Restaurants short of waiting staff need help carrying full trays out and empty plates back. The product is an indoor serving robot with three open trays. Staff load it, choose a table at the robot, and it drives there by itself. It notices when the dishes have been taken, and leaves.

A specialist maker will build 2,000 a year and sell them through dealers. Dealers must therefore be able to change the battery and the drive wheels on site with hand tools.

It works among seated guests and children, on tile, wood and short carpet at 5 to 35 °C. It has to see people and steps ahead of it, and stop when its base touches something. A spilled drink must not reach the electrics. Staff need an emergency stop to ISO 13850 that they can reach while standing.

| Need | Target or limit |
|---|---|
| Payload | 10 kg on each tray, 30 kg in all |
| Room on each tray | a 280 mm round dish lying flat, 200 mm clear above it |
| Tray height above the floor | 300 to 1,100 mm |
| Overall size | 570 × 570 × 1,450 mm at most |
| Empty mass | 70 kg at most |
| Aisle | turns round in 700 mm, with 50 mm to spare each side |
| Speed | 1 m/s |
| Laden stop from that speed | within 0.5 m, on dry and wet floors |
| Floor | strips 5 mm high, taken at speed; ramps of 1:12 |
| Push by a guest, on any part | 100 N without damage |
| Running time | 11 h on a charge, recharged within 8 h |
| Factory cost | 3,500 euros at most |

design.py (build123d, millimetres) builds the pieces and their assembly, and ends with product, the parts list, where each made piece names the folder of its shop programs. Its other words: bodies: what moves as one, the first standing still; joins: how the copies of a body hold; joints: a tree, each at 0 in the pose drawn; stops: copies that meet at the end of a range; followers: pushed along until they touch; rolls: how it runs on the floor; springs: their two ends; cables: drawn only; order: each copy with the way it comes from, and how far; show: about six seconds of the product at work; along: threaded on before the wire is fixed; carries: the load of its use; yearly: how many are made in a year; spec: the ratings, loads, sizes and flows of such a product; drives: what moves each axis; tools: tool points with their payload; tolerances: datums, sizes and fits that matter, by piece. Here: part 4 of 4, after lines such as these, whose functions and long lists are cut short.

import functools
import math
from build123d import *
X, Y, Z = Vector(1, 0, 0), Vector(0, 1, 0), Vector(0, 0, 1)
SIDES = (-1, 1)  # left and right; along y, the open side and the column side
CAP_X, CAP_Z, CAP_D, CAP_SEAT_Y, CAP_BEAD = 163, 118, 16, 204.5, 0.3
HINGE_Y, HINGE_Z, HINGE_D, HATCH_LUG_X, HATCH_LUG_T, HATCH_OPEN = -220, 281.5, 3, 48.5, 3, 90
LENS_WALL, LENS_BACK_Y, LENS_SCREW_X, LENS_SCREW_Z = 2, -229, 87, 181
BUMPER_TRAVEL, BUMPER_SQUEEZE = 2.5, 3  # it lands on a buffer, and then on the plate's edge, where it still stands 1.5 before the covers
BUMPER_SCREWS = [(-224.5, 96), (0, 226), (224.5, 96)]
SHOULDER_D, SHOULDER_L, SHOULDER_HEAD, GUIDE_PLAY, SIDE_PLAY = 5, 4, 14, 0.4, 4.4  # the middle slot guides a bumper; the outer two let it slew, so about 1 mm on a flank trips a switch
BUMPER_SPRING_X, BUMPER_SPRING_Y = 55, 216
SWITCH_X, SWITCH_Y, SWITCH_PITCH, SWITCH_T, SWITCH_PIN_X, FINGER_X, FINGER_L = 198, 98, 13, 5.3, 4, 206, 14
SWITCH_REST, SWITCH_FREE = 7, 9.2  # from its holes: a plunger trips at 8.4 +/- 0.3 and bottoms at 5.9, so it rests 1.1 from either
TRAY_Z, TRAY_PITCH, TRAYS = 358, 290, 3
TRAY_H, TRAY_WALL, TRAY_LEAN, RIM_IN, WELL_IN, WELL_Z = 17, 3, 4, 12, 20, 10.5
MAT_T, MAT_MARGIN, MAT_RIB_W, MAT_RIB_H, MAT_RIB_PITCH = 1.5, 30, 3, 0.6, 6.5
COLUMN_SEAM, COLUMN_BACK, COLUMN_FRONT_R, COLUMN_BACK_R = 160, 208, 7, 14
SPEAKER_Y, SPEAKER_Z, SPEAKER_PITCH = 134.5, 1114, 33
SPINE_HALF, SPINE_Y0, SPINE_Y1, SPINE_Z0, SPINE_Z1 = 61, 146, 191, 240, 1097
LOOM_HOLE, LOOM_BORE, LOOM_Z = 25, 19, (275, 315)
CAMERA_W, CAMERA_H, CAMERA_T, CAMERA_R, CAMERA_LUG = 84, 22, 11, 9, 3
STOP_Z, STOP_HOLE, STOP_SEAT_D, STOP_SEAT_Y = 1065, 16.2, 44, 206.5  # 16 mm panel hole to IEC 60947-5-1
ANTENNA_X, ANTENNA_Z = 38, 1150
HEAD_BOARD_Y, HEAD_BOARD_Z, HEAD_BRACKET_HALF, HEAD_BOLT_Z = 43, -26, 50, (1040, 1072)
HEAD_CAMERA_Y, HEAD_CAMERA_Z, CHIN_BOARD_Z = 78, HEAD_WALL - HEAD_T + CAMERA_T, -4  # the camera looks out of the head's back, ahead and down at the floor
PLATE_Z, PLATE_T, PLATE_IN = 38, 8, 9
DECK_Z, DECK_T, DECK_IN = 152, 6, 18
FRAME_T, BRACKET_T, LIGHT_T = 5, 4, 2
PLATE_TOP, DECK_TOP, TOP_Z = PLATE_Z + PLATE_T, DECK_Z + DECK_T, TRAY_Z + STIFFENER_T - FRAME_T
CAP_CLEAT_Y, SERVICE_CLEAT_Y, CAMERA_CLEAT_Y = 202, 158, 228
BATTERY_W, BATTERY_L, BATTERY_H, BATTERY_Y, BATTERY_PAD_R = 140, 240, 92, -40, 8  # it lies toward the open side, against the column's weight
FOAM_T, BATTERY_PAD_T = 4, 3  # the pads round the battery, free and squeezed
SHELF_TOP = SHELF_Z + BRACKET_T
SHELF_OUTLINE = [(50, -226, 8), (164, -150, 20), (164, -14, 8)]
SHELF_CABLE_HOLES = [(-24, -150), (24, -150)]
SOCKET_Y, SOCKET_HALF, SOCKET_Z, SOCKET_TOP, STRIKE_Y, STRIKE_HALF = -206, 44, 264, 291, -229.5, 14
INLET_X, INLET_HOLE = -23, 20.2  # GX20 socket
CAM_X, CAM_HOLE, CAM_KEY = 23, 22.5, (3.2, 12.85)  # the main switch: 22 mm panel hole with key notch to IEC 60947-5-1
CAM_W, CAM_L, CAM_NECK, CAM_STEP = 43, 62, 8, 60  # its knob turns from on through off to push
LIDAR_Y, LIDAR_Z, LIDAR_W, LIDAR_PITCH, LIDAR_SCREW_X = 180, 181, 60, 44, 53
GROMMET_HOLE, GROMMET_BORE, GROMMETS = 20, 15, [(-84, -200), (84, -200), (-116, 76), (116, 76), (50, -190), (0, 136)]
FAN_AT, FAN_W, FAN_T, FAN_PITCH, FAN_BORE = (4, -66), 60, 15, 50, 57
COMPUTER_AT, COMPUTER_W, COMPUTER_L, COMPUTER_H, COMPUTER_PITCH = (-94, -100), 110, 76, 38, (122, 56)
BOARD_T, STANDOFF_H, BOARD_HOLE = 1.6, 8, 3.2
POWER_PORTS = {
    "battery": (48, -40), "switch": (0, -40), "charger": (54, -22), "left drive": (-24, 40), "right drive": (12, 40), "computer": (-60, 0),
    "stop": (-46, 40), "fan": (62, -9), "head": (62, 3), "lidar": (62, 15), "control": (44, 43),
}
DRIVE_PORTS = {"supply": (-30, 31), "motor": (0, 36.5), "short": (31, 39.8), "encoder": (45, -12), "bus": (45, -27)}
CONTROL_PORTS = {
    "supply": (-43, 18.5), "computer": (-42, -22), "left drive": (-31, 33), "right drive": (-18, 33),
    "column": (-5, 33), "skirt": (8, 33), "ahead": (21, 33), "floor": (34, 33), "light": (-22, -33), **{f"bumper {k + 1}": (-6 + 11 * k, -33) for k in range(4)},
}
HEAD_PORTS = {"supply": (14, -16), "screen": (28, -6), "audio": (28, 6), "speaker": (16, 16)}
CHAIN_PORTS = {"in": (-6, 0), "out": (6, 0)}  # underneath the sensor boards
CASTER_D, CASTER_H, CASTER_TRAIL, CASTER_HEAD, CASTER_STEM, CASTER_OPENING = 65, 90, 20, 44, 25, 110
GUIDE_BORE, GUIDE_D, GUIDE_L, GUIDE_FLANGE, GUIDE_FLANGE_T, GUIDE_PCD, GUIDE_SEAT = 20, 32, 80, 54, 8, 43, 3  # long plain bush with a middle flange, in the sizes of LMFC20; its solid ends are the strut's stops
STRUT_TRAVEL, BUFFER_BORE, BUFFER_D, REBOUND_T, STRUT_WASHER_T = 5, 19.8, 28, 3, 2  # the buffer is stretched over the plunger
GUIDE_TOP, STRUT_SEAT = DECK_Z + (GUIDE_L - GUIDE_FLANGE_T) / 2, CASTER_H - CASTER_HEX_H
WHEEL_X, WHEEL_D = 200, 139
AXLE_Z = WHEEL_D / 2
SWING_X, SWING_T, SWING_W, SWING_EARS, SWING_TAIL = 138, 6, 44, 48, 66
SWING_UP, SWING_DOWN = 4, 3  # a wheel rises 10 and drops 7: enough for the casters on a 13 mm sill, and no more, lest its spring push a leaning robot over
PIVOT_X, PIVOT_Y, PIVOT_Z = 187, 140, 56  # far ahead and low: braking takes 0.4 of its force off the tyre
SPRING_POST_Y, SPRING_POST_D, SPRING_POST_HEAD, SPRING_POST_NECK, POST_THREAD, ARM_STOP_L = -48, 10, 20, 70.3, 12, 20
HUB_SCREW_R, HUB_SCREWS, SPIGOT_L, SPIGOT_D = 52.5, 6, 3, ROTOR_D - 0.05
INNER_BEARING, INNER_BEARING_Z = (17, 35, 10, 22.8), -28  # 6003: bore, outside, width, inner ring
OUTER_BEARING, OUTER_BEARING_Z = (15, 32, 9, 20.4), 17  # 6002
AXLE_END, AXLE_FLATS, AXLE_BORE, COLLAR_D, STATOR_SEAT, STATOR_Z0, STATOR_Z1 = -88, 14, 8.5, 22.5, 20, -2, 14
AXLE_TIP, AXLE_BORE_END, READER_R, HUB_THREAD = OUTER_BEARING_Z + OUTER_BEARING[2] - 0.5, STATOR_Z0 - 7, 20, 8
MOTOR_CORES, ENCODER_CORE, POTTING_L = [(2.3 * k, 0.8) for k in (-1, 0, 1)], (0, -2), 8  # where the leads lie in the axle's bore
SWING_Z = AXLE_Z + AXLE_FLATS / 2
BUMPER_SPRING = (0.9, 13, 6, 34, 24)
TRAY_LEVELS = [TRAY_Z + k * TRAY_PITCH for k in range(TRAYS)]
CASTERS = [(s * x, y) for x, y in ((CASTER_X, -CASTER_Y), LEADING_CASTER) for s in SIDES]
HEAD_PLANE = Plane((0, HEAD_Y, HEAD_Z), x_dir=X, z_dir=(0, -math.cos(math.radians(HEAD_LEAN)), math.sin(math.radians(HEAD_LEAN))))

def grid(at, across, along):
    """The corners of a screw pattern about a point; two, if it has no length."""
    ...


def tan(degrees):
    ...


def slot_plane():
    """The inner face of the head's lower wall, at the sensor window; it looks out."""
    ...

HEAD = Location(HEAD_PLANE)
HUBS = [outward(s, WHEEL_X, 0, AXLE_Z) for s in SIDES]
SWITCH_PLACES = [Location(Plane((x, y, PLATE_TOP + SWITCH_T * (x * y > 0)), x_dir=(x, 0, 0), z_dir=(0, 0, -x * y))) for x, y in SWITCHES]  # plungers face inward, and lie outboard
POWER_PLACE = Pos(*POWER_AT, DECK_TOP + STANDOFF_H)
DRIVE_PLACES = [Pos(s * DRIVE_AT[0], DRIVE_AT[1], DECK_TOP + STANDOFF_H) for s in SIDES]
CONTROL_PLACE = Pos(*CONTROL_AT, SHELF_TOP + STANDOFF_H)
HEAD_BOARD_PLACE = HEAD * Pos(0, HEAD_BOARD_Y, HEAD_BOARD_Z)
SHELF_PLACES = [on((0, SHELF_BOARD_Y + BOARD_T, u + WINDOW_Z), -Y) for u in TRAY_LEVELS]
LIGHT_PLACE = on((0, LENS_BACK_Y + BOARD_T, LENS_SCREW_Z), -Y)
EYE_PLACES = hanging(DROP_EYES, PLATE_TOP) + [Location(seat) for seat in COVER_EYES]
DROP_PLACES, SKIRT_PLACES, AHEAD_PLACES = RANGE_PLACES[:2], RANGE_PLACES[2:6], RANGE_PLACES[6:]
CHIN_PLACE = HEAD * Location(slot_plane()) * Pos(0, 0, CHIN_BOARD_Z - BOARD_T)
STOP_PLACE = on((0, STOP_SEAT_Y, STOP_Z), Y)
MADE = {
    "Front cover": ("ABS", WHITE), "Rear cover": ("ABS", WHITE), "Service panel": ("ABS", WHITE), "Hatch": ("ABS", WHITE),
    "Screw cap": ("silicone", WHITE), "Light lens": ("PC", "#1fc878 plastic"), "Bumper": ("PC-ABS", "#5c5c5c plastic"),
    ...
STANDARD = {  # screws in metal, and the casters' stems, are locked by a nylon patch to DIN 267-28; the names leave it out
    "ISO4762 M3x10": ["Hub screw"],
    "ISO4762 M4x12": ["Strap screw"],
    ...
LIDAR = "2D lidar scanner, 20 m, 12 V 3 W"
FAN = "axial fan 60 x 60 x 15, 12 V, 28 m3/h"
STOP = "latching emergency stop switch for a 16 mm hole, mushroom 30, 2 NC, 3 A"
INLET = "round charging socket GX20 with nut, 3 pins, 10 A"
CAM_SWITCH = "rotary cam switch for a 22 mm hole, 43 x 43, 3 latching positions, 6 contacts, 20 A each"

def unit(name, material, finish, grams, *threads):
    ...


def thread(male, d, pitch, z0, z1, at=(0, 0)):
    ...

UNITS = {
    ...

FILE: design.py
    "Computer": unit("navigation computer with heat sink and Wi-Fi, 12 V 20 W", "aluminium", "#3a3a3a paint", 550),
    "Fan frame": unit(FAN, "pbt, glass-filled", "black plastic", 24),
    "Fan rotor": unit(FAN, "pbt, glass-filled", "dark grey plastic", 17),
    "Lidar base": unit(LIDAR, "aluminium", "black paint", 130, *(thread(False, 4, 0.7, 0, 10, at) for at in grid((0, 0), LIDAR_PITCH, LIDAR_PITCH))),
    "Lidar window": unit(LIDAR, "pc", "black plastic", 50),
    "Depth camera": unit("stereo depth camera module, USB, 5 V 2 W", "aluminium", "black paint", 45),
    "Touch screen": unit("9.2 inch LCD with touch glass and driver, 12 V 5 W", "glass", "#050505 paint", 380),
    "Speaker": unit("loudspeaker, 40 square, 8 ohm 3 W", "zinc steel", "black paint", 44),
    "Antenna": unit("self-adhesive Wi-Fi antenna 42 x 12", "polyimide", "black plastic", 1),
    "Emergency stop body": unit(STOP, "pa6", "yellow plastic", 10, thread(True, 16, 1, -9.5, -0.5)),
    "Emergency stop button": unit(STOP, "pa6", "red plastic", 6),
    "Emergency stop nut": unit(STOP, "pa6", "grey plastic", 1.5, thread(False, 16, 1, 0, 4)),
    "Charging socket": unit(INLET, "zinc alloy, nickel plated", "nickel", 20, thread(True, 20, 1, 0, 13)),
    "Charging socket nut": unit(INLET, "brass, nickel plated", "nickel", 2.4, thread(False, 20, 1, 0, 2)),
    "Main switch": unit(CAM_SWITCH, "pa66", "grey plastic", 125, thread(True, 22, 1, LIGHT_T, CAM_NECK)),
    "Main switch knob": unit(CAM_SWITCH, "pa66", "black plastic", 3),
    "Main switch nut": unit(CAM_SWITCH, "pa66", "black plastic", 1.2, thread(False, 22, 1, 0, 4)),
    **{name: {"bought": "ISO7380 M4x20", "finish": "blackened steel"} for name in ("Panel screw", "Service screw", "Fan screw")},
}


def copies(name, first=1, last=None):
    return [f"{name}-{k}" for k in range(first, (last or first) + 1)]


def numbered(k, *names):
    return [f"{name}-{k}" for name in names]


def share(name, k, each):
    """The k-th lot of that many copies."""
    return copies(name, (k - 1) * each + 1, k * each)


def put(names, way=None, travel=40):
    names = [names] if isinstance(names, str) else names
    return {"put": names, **({"from": list(way), "travel": travel} if way else {})}


def led(names, *moves):
    return {"put": [names] if isinstance(names, str) else names, "path": [list(move) for move in moves]}


def group(name, steps, way, travel):
    return [{"group": name, "steps": steps}, put("@" + name, way, travel)]


def hub_steps(k, out):
    """One hub motor, built up on its axle."""
    one = lambda *names: numbered(k, *names)
    cover = [put(one("Hub cover")), put(one("Inboard bearing inner", "Inboard bearing outer"), out), put(one("Shaft seal"), -out)]
    shell = [put(one("Hub shell")), put(one("Outboard bearing inner", "Outboard bearing outer"), -out, 60), put(one("Encoder ring"), -out, 60),
             put(one("Motor rotor"), -out, 60), put(one("Tyre"), -out, 60)]
    return [
        put(one("Axle")), put(one("Stator key"), Z), put(one("Motor stator", "Motor winding"), out, 60), put(one("Stator circlip"), out),
        put(one("Encoder reader"), out), put(share("Reader screw", k, 2), out, 15), {"put": one("Lead potting"), "in_place": "poured"},
        *group(f"hub cover {k}", cover, -out, 90), *group(f"hub shell {k}", shell, out, 70), put(share("Hub screw", k, HUB_SCREWS), -out, 20),
    ]


def drive_steps(k, side):
    """One swing arm with its motor, on the bottom plate."""
    one, out = (lambda *names: numbered(k, *names)), X * side
    pivot = [put(one("Pivot block")), put(f"Pivot bush-{2 * k - 1}", -out), put(f"Pivot bush-{2 * k}", out)]
    post = [put(one("Spring post")), put(f"Arm stop-{k + 2}", -Z, 70)]
    arm = [put(ARMS[k - 1]), put(share("Clamp dowel", k, 2), -Z, 15)]
    return [
        *group(f"pivot {k}", pivot, Z, 40), put(share("Plate screw", k, 2), -Z, 25), put(one("Arm stop"), Z),
        *group(f"arm {k}", arm, Z, 40), put(one("Pivot pin"), out, 65), put(f"Pivot circlip-{2 * k - 1}", -out, 10), put(f"Pivot circlip-{2 * k}", out, 10),
        *group(f"spring post {k}", post, Z, 60), put(f"Plate screw-{k + 4}", -Z, 25),
        *group(f"hub motor {k}", hub_steps(k, out), -Z, 120), put(one("Axle clamp"), -Z, 50), put(share("Clamp screw", k, 4), -Z, 40),
        put(one("Wheel spring"), Z, 80),
    ]


def strut_steps(k):
    """A lever press holds the strut in against its spring while the circlip is fitted."""
    one = lambda *names: numbered(k, *names)
    strut = [put(one("Caster head", "Caster fork", "Caster wheel")), put(one("Plunger"), Z), put(one("Strut buffer"), Z, 115), put(one("Strut spring"), Z, 120)]
    return [*group(f"strut {k}", strut, -Z, 170), put(one("Rebound ring"), Z, 15), put(one("Strut washer"), Z, 15), put(one("Strut circlip"), Z, 10)]


def eye_steps(k):
    """A range board on its window, and both on their seat."""
    back = -EYE_PLACES[k - 1].z_axis.direction
    return group(f"eye {k}", [put(f"Sensor window-{k}"), put(f"Range board-{k}", back, 10), put(share("Range board screw", k, 2), back, 15)], back, 15)


def panel_steps(k, panel, more=()):
    steps = [put(panel), put(f"Window strip-{k}", Y), put(f"Shelf sensor board-{k}", Y), put(share("Shelf board screw", k, 2), Y, 15), *more]
    return group(f"column panel {k}", steps, -Y, 380)


def tray_steps(k):
    seals = [led(copies("Tray sealing washer", 1, 4), Z * 50, -Y * 380)] if k == 1 else []  # they keep a spill out of the base
    return [led(f"Tray-{k}", Z * 8, -Y * 80), *seals, led(share("Tray screw", k, 4), Z * 50, -Y * 380), put(f"Tray mat-{k}", Z, 20)]


ARMS = ["Left swing arm-1", "Right swing arm-1"]
SCREEN_WAY = HEAD_PLANE.z_dir
SLOT_WAY = (HEAD * Location(slot_plane())).z_axis.direction
ORDER = [  # springs go in longer than drawn, and each cable is laid before what covers it
    put("Bottom plate-1"), put(copies("Block dowel", 1, 4), Z, 15),
    *(put(numbered(k, "Bumper switch", "Switch plunger"), Z) for k in range(1, 5)), put(copies("Switch screw", 1, 8), Z, 20),
    *(step for k, side in enumerate(SIDES, 1) for step in drive_steps(k, side)),
    put(copies("Bay wall", 1, 2), Z), put(copies("Bay screw", 1, 6), -Z, 20), put("Battery pad-1", Z),
    *(put(share("Side pad", k, 2), -X * side, 10) for k, side in enumerate(SIDES, 1)),
    *eye_steps(1), *eye_steps(2),
    put("Battery strap-1", Z), put(copies("Strap screw", 1, 2), Z, 20),
    put("Battery-1", -Y, 340), put("Battery strap-2", -Y, 100), put(copies("Strap screw", 3, 4), Z, 20),
    *(put([f"Bumper buffer-{k}", *share("Bumper spring", k, 2)], Y * e, 30) for k, e in enumerate(SIDES, 1)),
    *(led(f"Bumper-{k}", -Y * e * BUMPER_TRAVEL, Z * 9, Y * e * 12.5, Z * 70) for k, e in enumerate(SIDES, 1)),  # it comes down outside its free springs, presses them in, and drops before the free plungers
    put(copies("Shoulder screw", 1, 6), Z, 40),
    *group("main deck", [
        put("Main deck-1"), put(copies("Cover bracket", 1, 6), -Z), put(copies("Bracket screw", 1, 12), Z, 20), put(copies("Deck grommet", 1, 6), Z, 15),
        put(copies("Strut guide", 1, 4), -Z, 50), put(copies("Guide screw", 1, 16), -Z, 20), put("Depth camera-1", Y), put(copies("Camera screw", 1, 2), Y, 20),
    ], Z, 60),
    put(copies("Deck screw", 1, 8), Z, 20),
    *(step for k in range(1, 5) for step in strut_steps(k)),
    put(copies("Standoff", 1, 12), Z, 15), put(["Power board-1", *copies("Drive board", 1, 2)], Z), put(copies("Board screw", 1, 12), Z, 15),
    *group("lidar", [put("Lidar bracket-1"), put(["Lidar base-1", "Lidar window-1"], Z), put(copies("Lidar screw", 1, 4), -Z, 20)], Z, 40),
    put(copies("Lidar bracket screw", 1, 4), Z, 20),
    put(copies("Frame post", 1, 4), Z),
    *group("spine", [  # its bolts are tightened once the gussets' feet are screwed down
        put("Spine-1"), put(copies("Spine dowel", 1, 2), -Y, 15), put(copies("Spine grommet", 1, 5), -Y, 15),
        put("Right gusset-1", -Y, 20), put("Left gusset-1", -Y, 20), put(copies("Gusset bolt", 1, 6), -Y, 25),
    ], Z, 100),
    put(copies("Flange screw", 1, 14), Z, 20), put(copies("Pillar", 1, 4), Z, 20),
    *group("electronics deck", [
        put("Electronics deck-1"), put(copies("Electronics deck grommet", 1, 2), Z, 15),
        put(copies("Standoff", 13, 16), Z, 15), put("Control board-1", Z), put(copies("Board screw", 13, 16), Z, 15),
        put("Computer-1", Z), put(copies("Computer screw", 1, 4), Z, 20), put(["Fan frame-1", "Fan rotor-1"], Z), put(copies("Fan screw", 1, 4), Z, 30),
        put("Socket bracket-1", Z), put(copies("Socket bracket screw", 1, 2), Z, 20),
        put("Charging socket-1", Y, 20), put("Charging socket nut-1", -Y, 15),
        put(["Main switch-1", "Main switch knob-1"], Y, 25), put("Main switch nut-1", -Y, 25),
        *group("hatch", [put("Hatch-1"), put("Hatch magnet-1", Y, 10)], -Y, 40), put("Hinge pin-1", -X, 10), put("Hinge pin-2", X, 10),
    ], -Y, 250),
    put(copies("Pillar screw", 1, 4), Z, 25),
    *group("top deck", [put("Top deck-1"), put(copies("Cover bracket", 7, 8), -Z), put(copies("Bracket screw", 13, 16), Z, 20)], Z, 60),
    put(copies("Top deck screw", 1, 14), Z, 20),
    *group("rear cover", [put("Rear cover-1"), *(step for k in range(3, 9) for step in eye_steps(k))], Y, 280),
    put([*copies("Cover screw", 3, 4), *copies("Rear cover screw", 1, 2)], Y, 45), put(copies("Screw cap", 3, 4), Y, 25),
    *group("front cover", [put("Front cover-1"), put("Light lens-1", Y), put("Light board-1", Y), put(copies("Lens screw", 1, 2), Y, 15)], -Y, 280),
    put(copies("Cover screw", 1, 2), -Y, 30), put(copies("Screw cap", 1, 2), -Y, 25),
    *group("service panel", [put("Service panel-1"), put("Panel magnet-1", Y, 10)], -Y, 100), put(copies("Service screw", 1, 2), -Y, 45),
    put(copies("Tray bracket", 1, 2), -Y), put(copies("Tray bracket bolt", 1, 8), -Y, 25),
    put("Head bracket-1", -Y), put(copies("Head bracket bolt", 1, 4), -Y, 25),
    *panel_steps(1, "Column panel-1"), *panel_steps(2, "Column panel-2"),
    *panel_steps(3, "Neck panel-1", [put("Speaker-1", Y), put(copies("Speaker screw", 1, 4), Y, 15)]), put(copies("Panel screw", 1, 8), -Y, 30),
    *group("column back", [
        put("Column back-1"), put(copies("Antenna", 1, 2), -Y, 10), put(["Emergency stop body-1", "Emergency stop button-1"], Y), put("Emergency stop nut-1", -Y),
    ], Y, 80),
    put(copies("Column back screw", 1, 6), Y, 30),
    {"group": "head window", "steps": [put("Head window-1"), put("Range board-9", -SLOT_WAY, 10), put(share("Range board screw", 9, 2), -SLOT_WAY, 15)]},
    *group("head", [
        put("Head housing-1"), led("@head window", -SLOT_WAY * 6, SCREEN_WAY * 40), put("Head board-1", SCREEN_WAY), put(copies("Head board screw", 1, 4), SCREEN_WAY),
        put("Depth camera-2", SCREEN_WAY), put(copies("Head camera screw", 1, 2), SCREEN_WAY),
    ], SCREEN_WAY, 40),
    put(copies("Head screw", 1, 4), SCREEN_WAY, 50),
    *group("screen", [put("Bezel-1"), put("Touch screen-1", -SCREEN_WAY, 25)], SCREEN_WAY, 30), put(copies("Bezel screw", 1, 4), -SCREEN_WAY, 40),
    put(copies("Tray stiffener", 1, 2), -Y, 380),
    *(step for k in range(1, TRAYS + 1) for step in tray_steps(k)),
]

BODIES = {
    "frame": ["Bottom plate-1"], "hatch": ["Hatch-1", "Hatch magnet-1", *copies("Hinge pin", 1, 2)],
    "stop button": ["Emergency stop button-1"], "main switch": ["Main switch knob-1"], "fan": ["Fan rotor-1"],
}
JOINS = [
    ["Hatch magnet-1", "Hatch-1", "glue"], ["Panel magnet-1", "Service panel-1", "glue"], ["Panel magnet-1", "Socket bracket-1", "magnet"],
    ["Battery pad-1", "Bottom plate-1", "glue"],
    ["Head window-1", "Head housing-1", "glue"], ["Touch screen-1", "Bezel-1", "glue"],  # the screen lies on elastic tape, which isn't drawn
    *([pad_copy, f"Bay wall-{k}", "glue"] for k in (1, 2) for pad_copy in share("Side pad", k, 2)),
    *([pin, "Hatch-1", "glue"] for pin in copies("Hinge pin", 1, 2)),
    *([antenna, "Column back-1", "glue"] for antenna in copies("Antenna", 1, 2)),
    *([f"Screw cap-{k}", "Front cover-1" if k <= 2 else "Rear cover-1", "press"] for k in range(1, 5)),
    *([f"Window strip-{k}", panel, "glue"] for k, panel in enumerate(("Column panel-1", "Column panel-2", "Neck panel-1"), 1)),
    *([f"Sensor window-{k}", "Bottom plate-1" if k <= 2 else "Rear cover-1", "glue"] for k in range(1, 9)),
    *([buffer, "Bottom plate-1", "glue"] for buffer in copies("Bumper buffer", 1, 2)),
    *([dowel, "Spine-1", "press"] for dowel in copies("Spine dowel", 1, 2)),
    *([f"Tray mat-{k}", f"Tray-{k}", "rests"] for k in range(1, TRAYS + 1)),
]
JOINTS = [
    {"name": "hatch", "type": "hinge", "on": "frame", "moves": "hatch", "at": [0, HINGE_Y, HINGE_Z], "axis": [-1, 0, 0], "range": [0, HATCH_OPEN], "holds_by": "hand"},
    {"name": "stop button", "type": "slide", "on": "frame", "moves": "stop button", "at": [0, STOP_SEAT_Y + 27, STOP_Z], "axis": [0, -1, 0], "range": [0, 4]},
    {"name": "main switch", "type": "hinge", "on": "frame", "moves": "main switch", "at": [CAM_X, SOCKET_Y, SOCKET_Z], "axis": [0, -1, 0], "range": [0, 2 * CAM_STEP]},
    {"name": "fan", "type": "hinge", "on": "frame", "moves": "fan", "at": [*FAN_AT, SHELF_TOP], "axis": [0, 0, 1]},
]
STOPS = [{"joint": "hatch", "at": 0, "between": ["Hatch magnet-1", "Socket bracket-1"]}, {"joint": "hatch", "at": HATCH_OPEN, "between": ["Hatch-1", "Socket bracket-1"]}]
SPRINGS, FOLLOWERS, DRIVES, WHEELS = [], [], [], []

for k, (side, name) in enumerate(zip(SIDES, ("left", "right")), 1):
    swing, wheel, x = f"{name} arm", f"{name} wheel", side * SWING_X
    BODIES[swing] = [ARMS[k - 1], *share("Pivot circlip", k, 2), *share("Clamp screw", k, 4), *share("Clamp dowel", k, 2), *share("Reader screw", k, 2)]
    BODIES[swing] += numbered(k, "Pivot pin", "Axle clamp", "Axle", "Stator key", "Motor stator", "Motor winding", "Stator circlip", "Encoder reader", "Lead potting",
                              "Inboard bearing inner", "Outboard bearing inner")
    BODIES[wheel] = numbered(k, "Hub shell", "Hub cover", "Tyre", "Motor rotor", "Encoder ring", "Shaft seal", "Inboard bearing outer", "Outboard bearing outer") + share("Hub screw", k, HUB_SCREWS)
    JOINS += [[*numbered(k, a, b), how] for a, b, how in (  # the inner rings are a transition fit, pushed on by hand
        ("Inboard bearing inner", "Axle", "press"), ("Outboard bearing inner", "Axle", "press"), ("Inboard bearing outer", "Hub cover", "press"),
        ("Outboard bearing outer", "Hub shell", "press"), ("Shaft seal", "Hub cover", "press"), ("Motor rotor", "Hub shell", "glue"), ("Tyre", "Hub shell", "glue"),
        ("Encoder ring", "Hub shell", "glue"), ("Lead potting", "Axle", "glue"))]
    JOINS += [[bush, f"Pivot block-{k}", "press"] for bush in share("Pivot bush", k, 2)]  # bushes and seal are sold oversize, and drawn as fitted
    JOINS += [[dowel, host, "press"] for dowels, host in (("Block dowel", "Bottom plate-1"), ("Clamp dowel", ARMS[k - 1])) for dowel in share(dowels, k, 2)]  # m6 in H7
    JOINS += [[f"Arm stop-{n}", f"Spring post-{k}", "glue"] for n in (k, k + 2)]
    JOINTS += [
        {"name": swing, "type": "hinge", "on": "frame", "moves": swing, "at": [side * PIVOT_X, PIVOT_Y, PIVOT_Z], "axis": [1, 0, 0], "range": [-SWING_UP, SWING_DOWN]},
        {"name": wheel, "type": "hinge", "on": swing, "moves": wheel, "at": [side * WHEEL_X, 0, AXLE_Z], "axis": [-1, 0, 0]},
    ]
    STOPS += [{"joint": swing, "at": at, "between": [ARMS[k - 1], f"Arm stop-{n}"]} for at, n in ((SWING_DOWN, k), (-SWING_UP, k + 2))]
    SPRINGS += [{"copy": f"Wheel spring-{k}", "from": [swing, [x, SPRING_POST_Y, SWING_Z + SWING_T]], "to": ["frame", [x, SPRING_POST_Y, DECK_Z]]}]
    DRIVES += [{"joint": wheel, "by": numbered(k, "Motor stator", "Motor rotor"), "rated": 3, "peak": 9, "speed": round(math.degrees(1000 / AXLE_Z)), "brake": False}]
    WHEELS += [[wheel, f"Tyre-{k}"]]

for k, (x, y) in enumerate(CASTERS, 1):
    strut, swivel, wheel = f"strut {k}", f"swivel {k}", f"caster {k}"
    BODIES[strut] = numbered(k, "Plunger", "Caster head", "Strut buffer", "Rebound ring", "Strut washer", "Strut circlip")
    BODIES[swivel], BODIES[wheel] = [f"Caster fork-{k}"], [f"Caster wheel-{k}"]
    JOINS += [[*numbered(k, "Strut buffer", "Plunger"), "press"]]
    JOINTS += [
        {"name": strut, "type": "slide", "on": "frame", "moves": strut, "at": [x, y, DECK_Z], "axis": [0, 0, 1], "range": [0, STRUT_TRAVEL]},  # it can turn too
        {"name": swivel, "type": "hinge", "on": strut, "moves": swivel, "at": [x, y, CASTER_H], "axis": [0, 0, 1]},
        {"name": wheel, "type": "hinge", "on": swivel, "moves": wheel, "at": [x, y - CASTER_TRAIL, CASTER_D / 2], "axis": [-1, 0, 0]},
    ]
    STOPS += [{"joint": strut, "at": at, "between": numbered(k, stop, "Strut guide")} for at, stop in ((0, "Rebound ring"), (STRUT_TRAVEL, "Strut buffer"))]
    SPRINGS += [{"copy": f"Strut spring-{k}", "from": [strut, [x, y, STRUT_SEAT]], "to": ["frame", [x, y, DECK_Z - GUIDE_FLANGE_T]]}]
    WHEELS += [[wheel, f"Caster wheel-{k}"]]

for k, (end, name) in enumerate(zip(SIDES, ("front bumper", "rear bumper")), 1):
    BODIES[name], z = [f"Bumper-{k}"], PLATE_Z + PLATE_T / 2
    JOINTS += [{"name": name, "type": "slide", "on": "frame", "moves": name, "at": [0, end * BUMPER_SCREWS[1][1], PLATE_TOP + SHOULDER_L / 2], "axis": [0, -end, 0], "range": [0, BUMPER_TRAVEL]}]  # a touch at a corner or on a flank slews it
    STOPS += [{"joint": name, "at": at, "between": [f"Bumper-{k}", stop]} for at, stop in ((0, f"Shoulder screw-{3 * k}"), (BUMPER_TRAVEL, f"Bumper buffer-{k}"))]
    for n, side in enumerate(SIDES, 2 * k - 1):
        x, switch = side * BUMPER_SPRING_X, f"bumper switch {n}"
        BODIES[switch] = [f"Switch plunger-{n}"]
        JOINTS += [{"name": switch, "type": "slide", "on": "frame", "moves": switch, "at": [side * (SWITCH_X + SWITCH_PIN_X), end * SWITCH_Y, PLATE_TOP + SWITCH_T / 2], "axis": [0, -end, 0], "range": [0, round(SWITCH_FREE - SWITCH_REST, 1)]}]
        FOLLOWERS += [{"joint": switch, "between": [f"Switch plunger-{n}", f"Bumper-{k}"], "toward": 1}]
        SPRINGS += [{"copy": f"Bumper spring-{n}", "from": ["frame", [x, end * BUMPER_SPRING_Y, z]], "to": [name, [x, end * (BUMPER_SPRING_Y + BUMPER_SPRING[4]), z]]}]


# Rails
#   25.2 V from the battery, 20 A fuse, main switch: 19 A at most. The charger joins behind the fuse, through 10 A and a diode.
#   25.2 V motor rail, through the 30 A relay: 9 A at most to each drive board. A small relay first charges the rail through 34 ohm.
#   Both relays stay open while the charger's plug is in, live or dead: it bridges the socket's third pin to ground.
#   12 V, 3 A, from the power board: computer, and the cameras on its USB.
#   12 V, 3 A, from the power board: lidar, fan, relays, head board with screen and loudspeaker, control board with the light and the drives' controllers.
#   3.3 V, 3 A, from the control board: the eighteen range sensors, with a fuse for each chain. 5 V from each drive board: its encoder, during a stop too.
# Stop, category 1, in two channels; the control board reads both and the motor rail, and doesn't start if they disagree
#   The button is pressed: the control board brakes the wheels at once. 0.8 s later the first contact has let the motor rail's relay drop,
#   and the second has shut both bridges and let each drive board's relay drop, whose closed contacts short the motor's three phases.
#   The phases are shorted whenever the robot is off, flat or on charge. That brakes by speed: it stands on a floor and, laden, creeps down
#   a 1:12 ramp at about 0.35 m/s. There is no friction brake, so it is parked on the level.
#   Main switch: on closes the supply and the shorting path; off opens the supply; push opens four more contacts, two in each motor's shorting path.
#   That needs no power: a dead robot then rolls with 12 N, and can't be driven until the path is closed again.
# Drivers and inputs
#   Each hub motor, 15 A peak: the bridge of its drive board, by three cores through the axle. Its absolute encoder: the same board, the same way.
#   A bridge's transistors have 24 nC, and a diode across each gate resistor: one is off in 0.1 us, well inside the driver's least dead time of 0.4 us.
#   Drive boards: the control board, by CAN; that cable also brings 12 V and the stop's second channel. Control board: the computer, by a serial line.
#   Stop button: the power board, by two pairs in the spine. Fan: the power board. Bumper switches: four inputs of the control board, which a touch or a broken lead opens.
#   Range sensors: four switched I2C chains of the control board (column and head, skirt, floor ahead, floor behind). Lidar, cameras, screen and antennas: the computer.
# Each cable is tied down beside its plugs and grommets; the ties and the cables' own plugs are left out
BEND = 3.4  # the radius of a cable's bends, in diameters


def lead(d, *corners, finish="black rubber", moving=(0, "frame")):
    """A cable along these corners; so many of the first lie on a moving body."""
    spots = [Vector(corner) for corner in corners]
    ways = [(b - a).normalized() for a, b in zip(spots, spots[1:])]
    points = [(0, spots[0], ways[0])]
    for k, (spot, before, after) in enumerate(zip(spots[1:], ways, ways[1:]), 1):
        reach = BEND * d * tan(before.get_angle(after) / 2)
        points += [(k, spot - before * reach, before), (k, spot + after * reach, after)]
    points.append((len(ways), spots[-1], ways[-1]))
    tidy = lambda vector, places: [round(value, places) + 0 for value in vector]
    return {"d": d, "finish": finish, "through": [[moving[1] if k < moving[0] else "frame", tidy(spot, 1), tidy(way, 3)] for k, spot, way in points]}


def at(place, x, y, z):
    return (place * Pos(x, y, z)).position


def plug(place, port, high, below=False, shift=0):
    """A cable's end in a board's socket, and the corner that far off the board."""
    return [at(place, port[0] + shift, port[1], -z if below else BOARD_T + z) for z in (0.5, high)]


def power(name, high, shift=0):
    return plug(POWER_PLACE, POWER_PORTS[name], high, shift=shift)


def control(name, high):
    return plug(CONTROL_PLACE, CONTROL_PORTS[name], high)


def head(name, shift=0):
    return plug(HEAD_BOARD_PLACE, HEAD_PORTS[name], HEAD_LEVEL - HEAD_BOARD_Z - BOARD_T, shift=shift)


def chain(place, name, high):
    return plug(place, CHAIN_PORTS[name], high, below=True)


def computer(x):
    back = COMPUTER_AT[1] + COMPUTER_L / 2
    return [(x, back, SHELF_TOP + 15), (x, back + 26, SHELF_TOP + 15)]


def into_spine(x, z, lane):
    """Between the gussets, through a hole in the spine's foot, and up its lane."""
    return [(x, EDGE_Y, z), (x, lane[1], z), (*lane, z + 40)]


def past_stop(x, z, lane, top):
    """The same, up a lane beside the stop button's body, and over it into the lane at the top."""
    return [*into_spine(x, z, lane), (*lane, SPINE_Z1), top]


def into_head(lane, z):
    """Up a lane, through the hole in the head's back, to that height in the head."""
    foot = HEAD_PLANE.to_local_coords(Vector(*lane, SPINE_Z1))
    return Vector(*lane, SPINE_Z1 + (z - foot.Z) / HEAD_PLANE.z_dir.Z)


EDGE_Y = SHELF_OUTLINE[-1][1] + 7  # cables pass the electronics deck here
FLOOR_WAYS, MOTOR_WAYS, (BATTERY_WAY, BACK_WAY) = GROMMETS[:2], GROMMETS[2:4], GROMMETS[4:]
INLET_WAY, SWITCH_WAY = SHELF_CABLE_HOLES
LOW, HIGH = LOOM_Z
HEAD_LEVEL, CONTROL_TOP = -12, SHELF_TOP + STANDOFF_H + BOARD_T
BATTERY_OUT = Vector(BATTERY_WAY[0], BATTERY_Y - BATTERY_L / 2 - 8, PLATE_TOP + BATTERY_PAD_T + 60)
CABLES = []

for s, colour in zip(SIDES, ("black rubber", "red rubber")):  # battery and main switch, 4 mm2; the switch's own links put two contacts in parallel
    x, y = BATTERY_WAY[0] + 3 * s, BATTERY_WAY[1]
    CABLES.append(lead(4, BATTERY_OUT + X * 3 * s, (x, y, BATTERY_OUT.Z), (x, y, 203), *power("battery", 35.4, -3.6 * s)[::-1], finish=colour))
    x, y = SWITCH_WAY[0] - 2, SWITCH_WAY[1] + 3 * s
    CABLES.append(lead(4, *power("switch", 20, 3.6 * s), (x, y, 205), (x, y, SOCKET_Z - CAM_W / 2), finish="red rubber"))
CABLES += [
    lead(5, (INLET_X, SOCKET_Y + 15, SOCKET_Z), (*INLET_WAY, SOCKET_Z), (*INLET_WAY, 196), (INLET_WAY[0], -112, 196), *power("charger", 28.4)[::-1]),
    lead(4, *power("control", 28), (44, EDGE_Y, 196), (44, EDGE_Y, 262), *control("supply", 30)[::-1]),
    lead(4, *power("computer", 36), (-48, EDGE_Y, 204), (-48, EDGE_Y, SHELF_TOP + 15), computer(-48)[0], finish="red rubber"),
    lead(2.5, *control("computer", 13), (COMPUTER_AT[0] + COMPUTER_W / 2, -122, 244.6)),
    lead(2, *power("fan", 37), (SWITCH_WAY[0] + 5, SWITCH_WAY[1], 204), (SWITCH_WAY[0] + 5, SWITCH_WAY[1], 231), (20, FAN_AT[1] - FAN_W / 2, 231)),
    lead(3, *power("lidar", 22), (12, -28, 190), (12, LIDAR_Y - LIDAR_W / 2, 190)),
    lead(4, *computer(-60), (-12, -4, 236), (-12, 50, 195), (-12, LIDAR_Y - LIDAR_W / 2, 195), finish="blue rubber"),
    lead(2.5, *control("light", 17), (80, -216, 248), (80, -216, LENS_SCREW_Z), *plug(LIGHT_PLACE, (0, 0), 22, below=True)[::-1]),
    lead(3.5, *computer(-72), (-4, 8, 214), (-4, 70, 176), (-4, BACK_WAY[1], 176), (-4, BACK_WAY[1], CAP_Z), (0, CAMERA_CLEAT_Y, CAP_Z)),
]

for s, name, hub, board, (x, y) in zip(SIDES, ("left", "right"), HUBS, DRIVE_PLACES, MOTOR_WAYS):  # drives
    arm, out = (3, f"{name} arm"), AXLE_END - 16
    CABLES.append(lead(5, *power(f"{name} drive", 30), (72 * s, -18, 198), *plug(board, DRIVE_PORTS["supply"], 30)[::-1], finish="red rubber"))
    terminal, socket = Vector(CAM_X + 9 * s, SOCKET_Y + 29 - 7 * s, SOCKET_Z + CAM_W / 2), plug(board, DRIVE_PORTS["short"], 170)  # the shorting path, 3 x 1 mm2
    CABLES.append(lead(6, terminal, (terminal.X, terminal.Y, socket[1].Z), (socket[1].X, -40, socket[1].Z), *socket[::-1], finish="grey plastic"))
    drop = at(board, DRIVE_PORTS["bus"][0] - 14, 0, 0).X
    CABLES.append(lead(2.5, *control(f"{name} drive", 21), *([(24, EDGE_Y, 253)] if s < 0 else []), (drop, EDGE_Y, 253), (drop, EDGE_Y, 186), *plug(board, DRIVE_PORTS["bus"], 18.4)[::-1]))
    for k, (u, v), colour in zip((-1, 0, 1), MOTOR_CORES, ("yellow rubber", "green rubber", "blue rubber")):
        pin = at(board, DRIVE_PORTS["motor"][0] + 3.5 * k, DRIVE_PORTS["motor"][1], BOARD_T + 2.5)
        inside = [at(hub, u, r, z) for r, z in ((31, -11.5), (v, -11.5), (v, out - u * s))]
        CABLES.append(lead(2, *inside, (s * (88 + u), 42, 84), (x + u, y - 2, 125), (x + u, y - 2, pin.Z), pin, finish=colour, moving=arm))
    inside = [at(hub, 0, r, z) for r, z in ((READER_R, 6), (READER_R, -7.5), (ENCODER_CORE[1], -7.5), (ENCODER_CORE[1], out - 6))]
    CABLES.append(lead(2.5, *inside, (s * 84, 50, 78), (x, y + 1.5, 121), (x, y + 1.5, 192), *plug(board, DRIVE_PORTS["encoder"], 24.4)[::-1], moving=(4, arm[1])))

for k, (place, (x, y)) in enumerate(zip(SWITCH_PLACES, MOTOR_WAYS * 2), 1):  # bumper switches; no lead crosses the battery's way out
    root, tag, s = at(place, 0, -6.5, SWITCH_T / 2), at(place, 0, -15, SWITCH_T / 2), SIDES[(k - 1) % 2]
    if tag.Y < 0:
        x -= 4.8 * s
        way = [(tag.X, tag.Y, 135), (tag.X, tag.Y + 20, 135), (x, tag.Y + 20, 135)]
    else:
        x += 4.8 * s
        way = [(tag.X + 8 * s, tag.Y + 4, 64), (tag.X + 8 * s, tag.Y + 4, 135)]
    top = 272 + 3 * k
    CABLES.append(lead(2, root, tag, *way, (x, y + 1, 135), (x, y + 1, top), (x, EDGE_Y - 12, top), *control(f"bumper {k}", top - CONTROL_TOP)[::-1]))

x, y = FLOOR_WAYS[1]

CABLES += [  # range sensors: floor behind, floor ahead, skirt and column
    lead(2.5, *control("floor", 27), (136, -192, 258), (136, -192, 176), (x, y + 3, 176), (x, y + 3, 115), *chain(DROP_PLACES[1], "in", 28)[::-1]),
    lead(2.5, *chain(DROP_PLACES[1], "out", 28), (x, y - 3, 120), (x, y - 3, 171), (-x, y - 3, 171), (-x, y - 3, 120), *chain(DROP_PLACES[0], "in", 28)[::-1]),
    lead(2.5, *control("ahead", 80), (106, 130, 335), *chain(AHEAD_PLACES[1], "in", 14)[::-1]),
    lead(2.5, *chain(AHEAD_PLACES[1], "out", 14), *((s * 72, 199, 340) for s in (1, -1)), *chain(AHEAD_PLACES[0], "in", 14)[::-1]),
    lead(2.5, *control("skirt", 33), (3, EDGE_Y, 264), (3, EDGE_Y, 180), (3, BACK_WAY[1] - 3, 180), (3, BACK_WAY[1] - 3, 130), (-140, 128, 130), *chain(SKIRT_PLACES[0], "in", 16)[::-1]),
    lead(2.5, *chain(SKIRT_PLACES[0], "out", 14), (-135, 200, 98), *chain(SKIRT_PLACES[1], "in", 16)[::-1]),
    lead(2.5, *chain(SKIRT_PLACES[1], "out", 18), *chain(SKIRT_PLACES[2], "in", 18)[::-1]),
    lead(2.5, *chain(SKIRT_PLACES[2], "out", 16), (135, 200, 98), *chain(SKIRT_PLACES[3], "in", 14)[::-1]),
    lead(2.5, *control("column", LOW + 7 - CONTROL_TOP), (0, EDGE_Y, LOW + 7), (0, 162, LOW + 7), *chain(SHELF_PLACES[0], "in", 28)[::-1]),
    *(lead(2.5, *chain(a, "out", 28), *chain(b, "in", 28)[::-1]) for a, b in zip(SHELF_PLACES, SHELF_PLACES[1:])),
    lead(2.5, *chain(SHELF_PLACES[-1], "out", 28), (8, 161, SPINE_Z1), into_head((-4, 167), -26), at(HEAD, -26, -8, -26), at(HEAD, -26, -52, -21), *chain(CHIN_PLACE, "in", 22)[::-1]),
]

CABLES += [  # the loom of the column
    lead(4, *power("stop", 24), (-24, EDGE_Y, 192), (-24, EDGE_Y, LOW - 32), *into_spine(-5, LOW, (-20, 160)), (-20, 160, STOP_Z - 45), (0, 160, STOP_Z), at(STOP_PLACE, 0, 0, -28), finish="yellow rubber"),
    lead(3, *power("head", 40), (30, EDGE_Y, 207), (30, EDGE_Y, LOW - 28), *past_stop(5, LOW, (14, 175), into_head((4, 175), HEAD_LEVEL)), *head("supply")[::-1], finish="red rubber"),
    lead(2.5, *computer(-84), *past_stop(0, HIGH + 7, (-14, 175), into_head((-4, 175), HEAD_LEVEL)), *head("audio")[::-1]),
    lead(3.5, *computer(-96), *past_stop(0, HIGH - 7, (-14, 181), into_head((0, 178), -31)), at(HEAD, 0, HEAD_CAMERA_Y - CAMERA_H / 2, -31)),
    *(lead(d, *computer(x), *past_stop(4 * s, HIGH, (19 * s, 171), into_head((9 * s, 171), -22)), at(HEAD, 50 * s, 4, -22), at(HEAD, 50 * s, -30, -11)) for s, d, x in ((-1, 4, -108), (1, 3, -120))),
    *(lead(1.2, *computer(-136 + 4 * s), *into_spine(8 * s, HIGH, (30 * s, 180)), (30 * s, 180, ANTENNA_Z - 15), (s * ANTENNA_X, COLUMN_BACK - 5.8, ANTENNA_Z - 15)) for s in SIDES),
    lead(2, *head("screen"), at(HEAD, HEAD_PORTS["screen"][0], -30, -11), finish="red rubber"),
    *(lead(1.2, *head("speaker", 0.7 * s), into_head((4 + 0.7 * s, 167), HEAD_LEVEL), (4 + 0.7 * s, 167, SPEAKER_Z), (4 + 0.7 * s, SPEAKER_Y + 18.8, SPEAKER_Z), finish=colour)
      for s, colour in zip(SIDES, ("black rubber", "red rubber"))),
]

product = {
    "name": "Serving robot with three trays",
    "yearly": 2000,
    "pieces": {
        **{name: {"folder": name.lower().replace(" ", "_"), "material": material, "finish": finish} for name, (material, finish) in MADE.items()},
        **{name: {"bought": size} for size, names in STANDARD.items() for name in names},
        **UNITS,
    },
    "bodies": BODIES,
    "joins": JOINS,
    "joints": JOINTS,
    "stops": STOPS,
    "springs": SPRINGS,
    "followers": FOLLOWERS,
    "drives": DRIVES,
    "rolls": {"along": [0, 1, 0], "wheels": WHEELS},
    "tools": [{"on": f"Tray mat-{k}", "at": [0, -55, u + WELL_Z + MAT_T], "payload_kg": 10} for k, u in enumerate(TRAY_LEVELS, 1)],
    "carries": [{"on": [f"Tray-{k}"], "newtons": 100} for k in range(1, TRAYS + 1)],
    "tolerances": {
        "Axle": {"features": [{"at": [size[0] / 2, 0, z + 4], "size": "js6"} for size, z in ((INNER_BEARING, INNER_BEARING_Z), (OUTER_BEARING, OUTER_BEARING_Z))]},
        **{name: {"features": [{"at": [0, 0, z + 4], "size": "JS7"}]} for name, z in (("Hub cover", INNER_BEARING_Z), ("Hub shell", OUTER_BEARING_Z))},
    },
    "cables": CABLES,
    "order": ORDER,
    "show": [
        {"light": True, "seconds": 0.3},
        {"move": {"roll": 500}, "seconds": 1.2},
        {"move": {"roll": 640, "strut 3": STRUT_TRAVEL, "strut 4": STRUT_TRAVEL}, "seconds": 0.4},
        {"move": {"roll": 780, "strut 3": 0, "strut 4": 0, "left arm": -SWING_UP, "right arm": -SWING_UP}, "seconds": 0.4},
        {"move": {"roll": 920, "left arm": 0, "right arm": 0, "strut 1": STRUT_TRAVEL, "strut 2": STRUT_TRAVEL}, "seconds": 0.4},
        {"move": {"roll": 1150, "strut 1": 0, "strut 2": 0}, "seconds": 0.7},
        {"move": {"roll": 1200}, "seconds": 0.5},
        {"move": {"rear bumper": BUMPER_TRAVEL}, "seconds": 0.3},
        {"move": {"roll": 1080, "rear bumper": 0, **{f"swivel {k}": 180 for k in range(1, 5)}}, "seconds": 0.9},
        {"move": {"hatch": HATCH_OPEN}, "seconds": 0.6},
        {"move": {"main switch": CAM_STEP}, "light": False, "seconds": 0.4},
    ],
    "spec": {"size": [510, 510, 1300], "grams": 60000, "volts": 25.2, "watts": 57, "run_hours": 11},
}
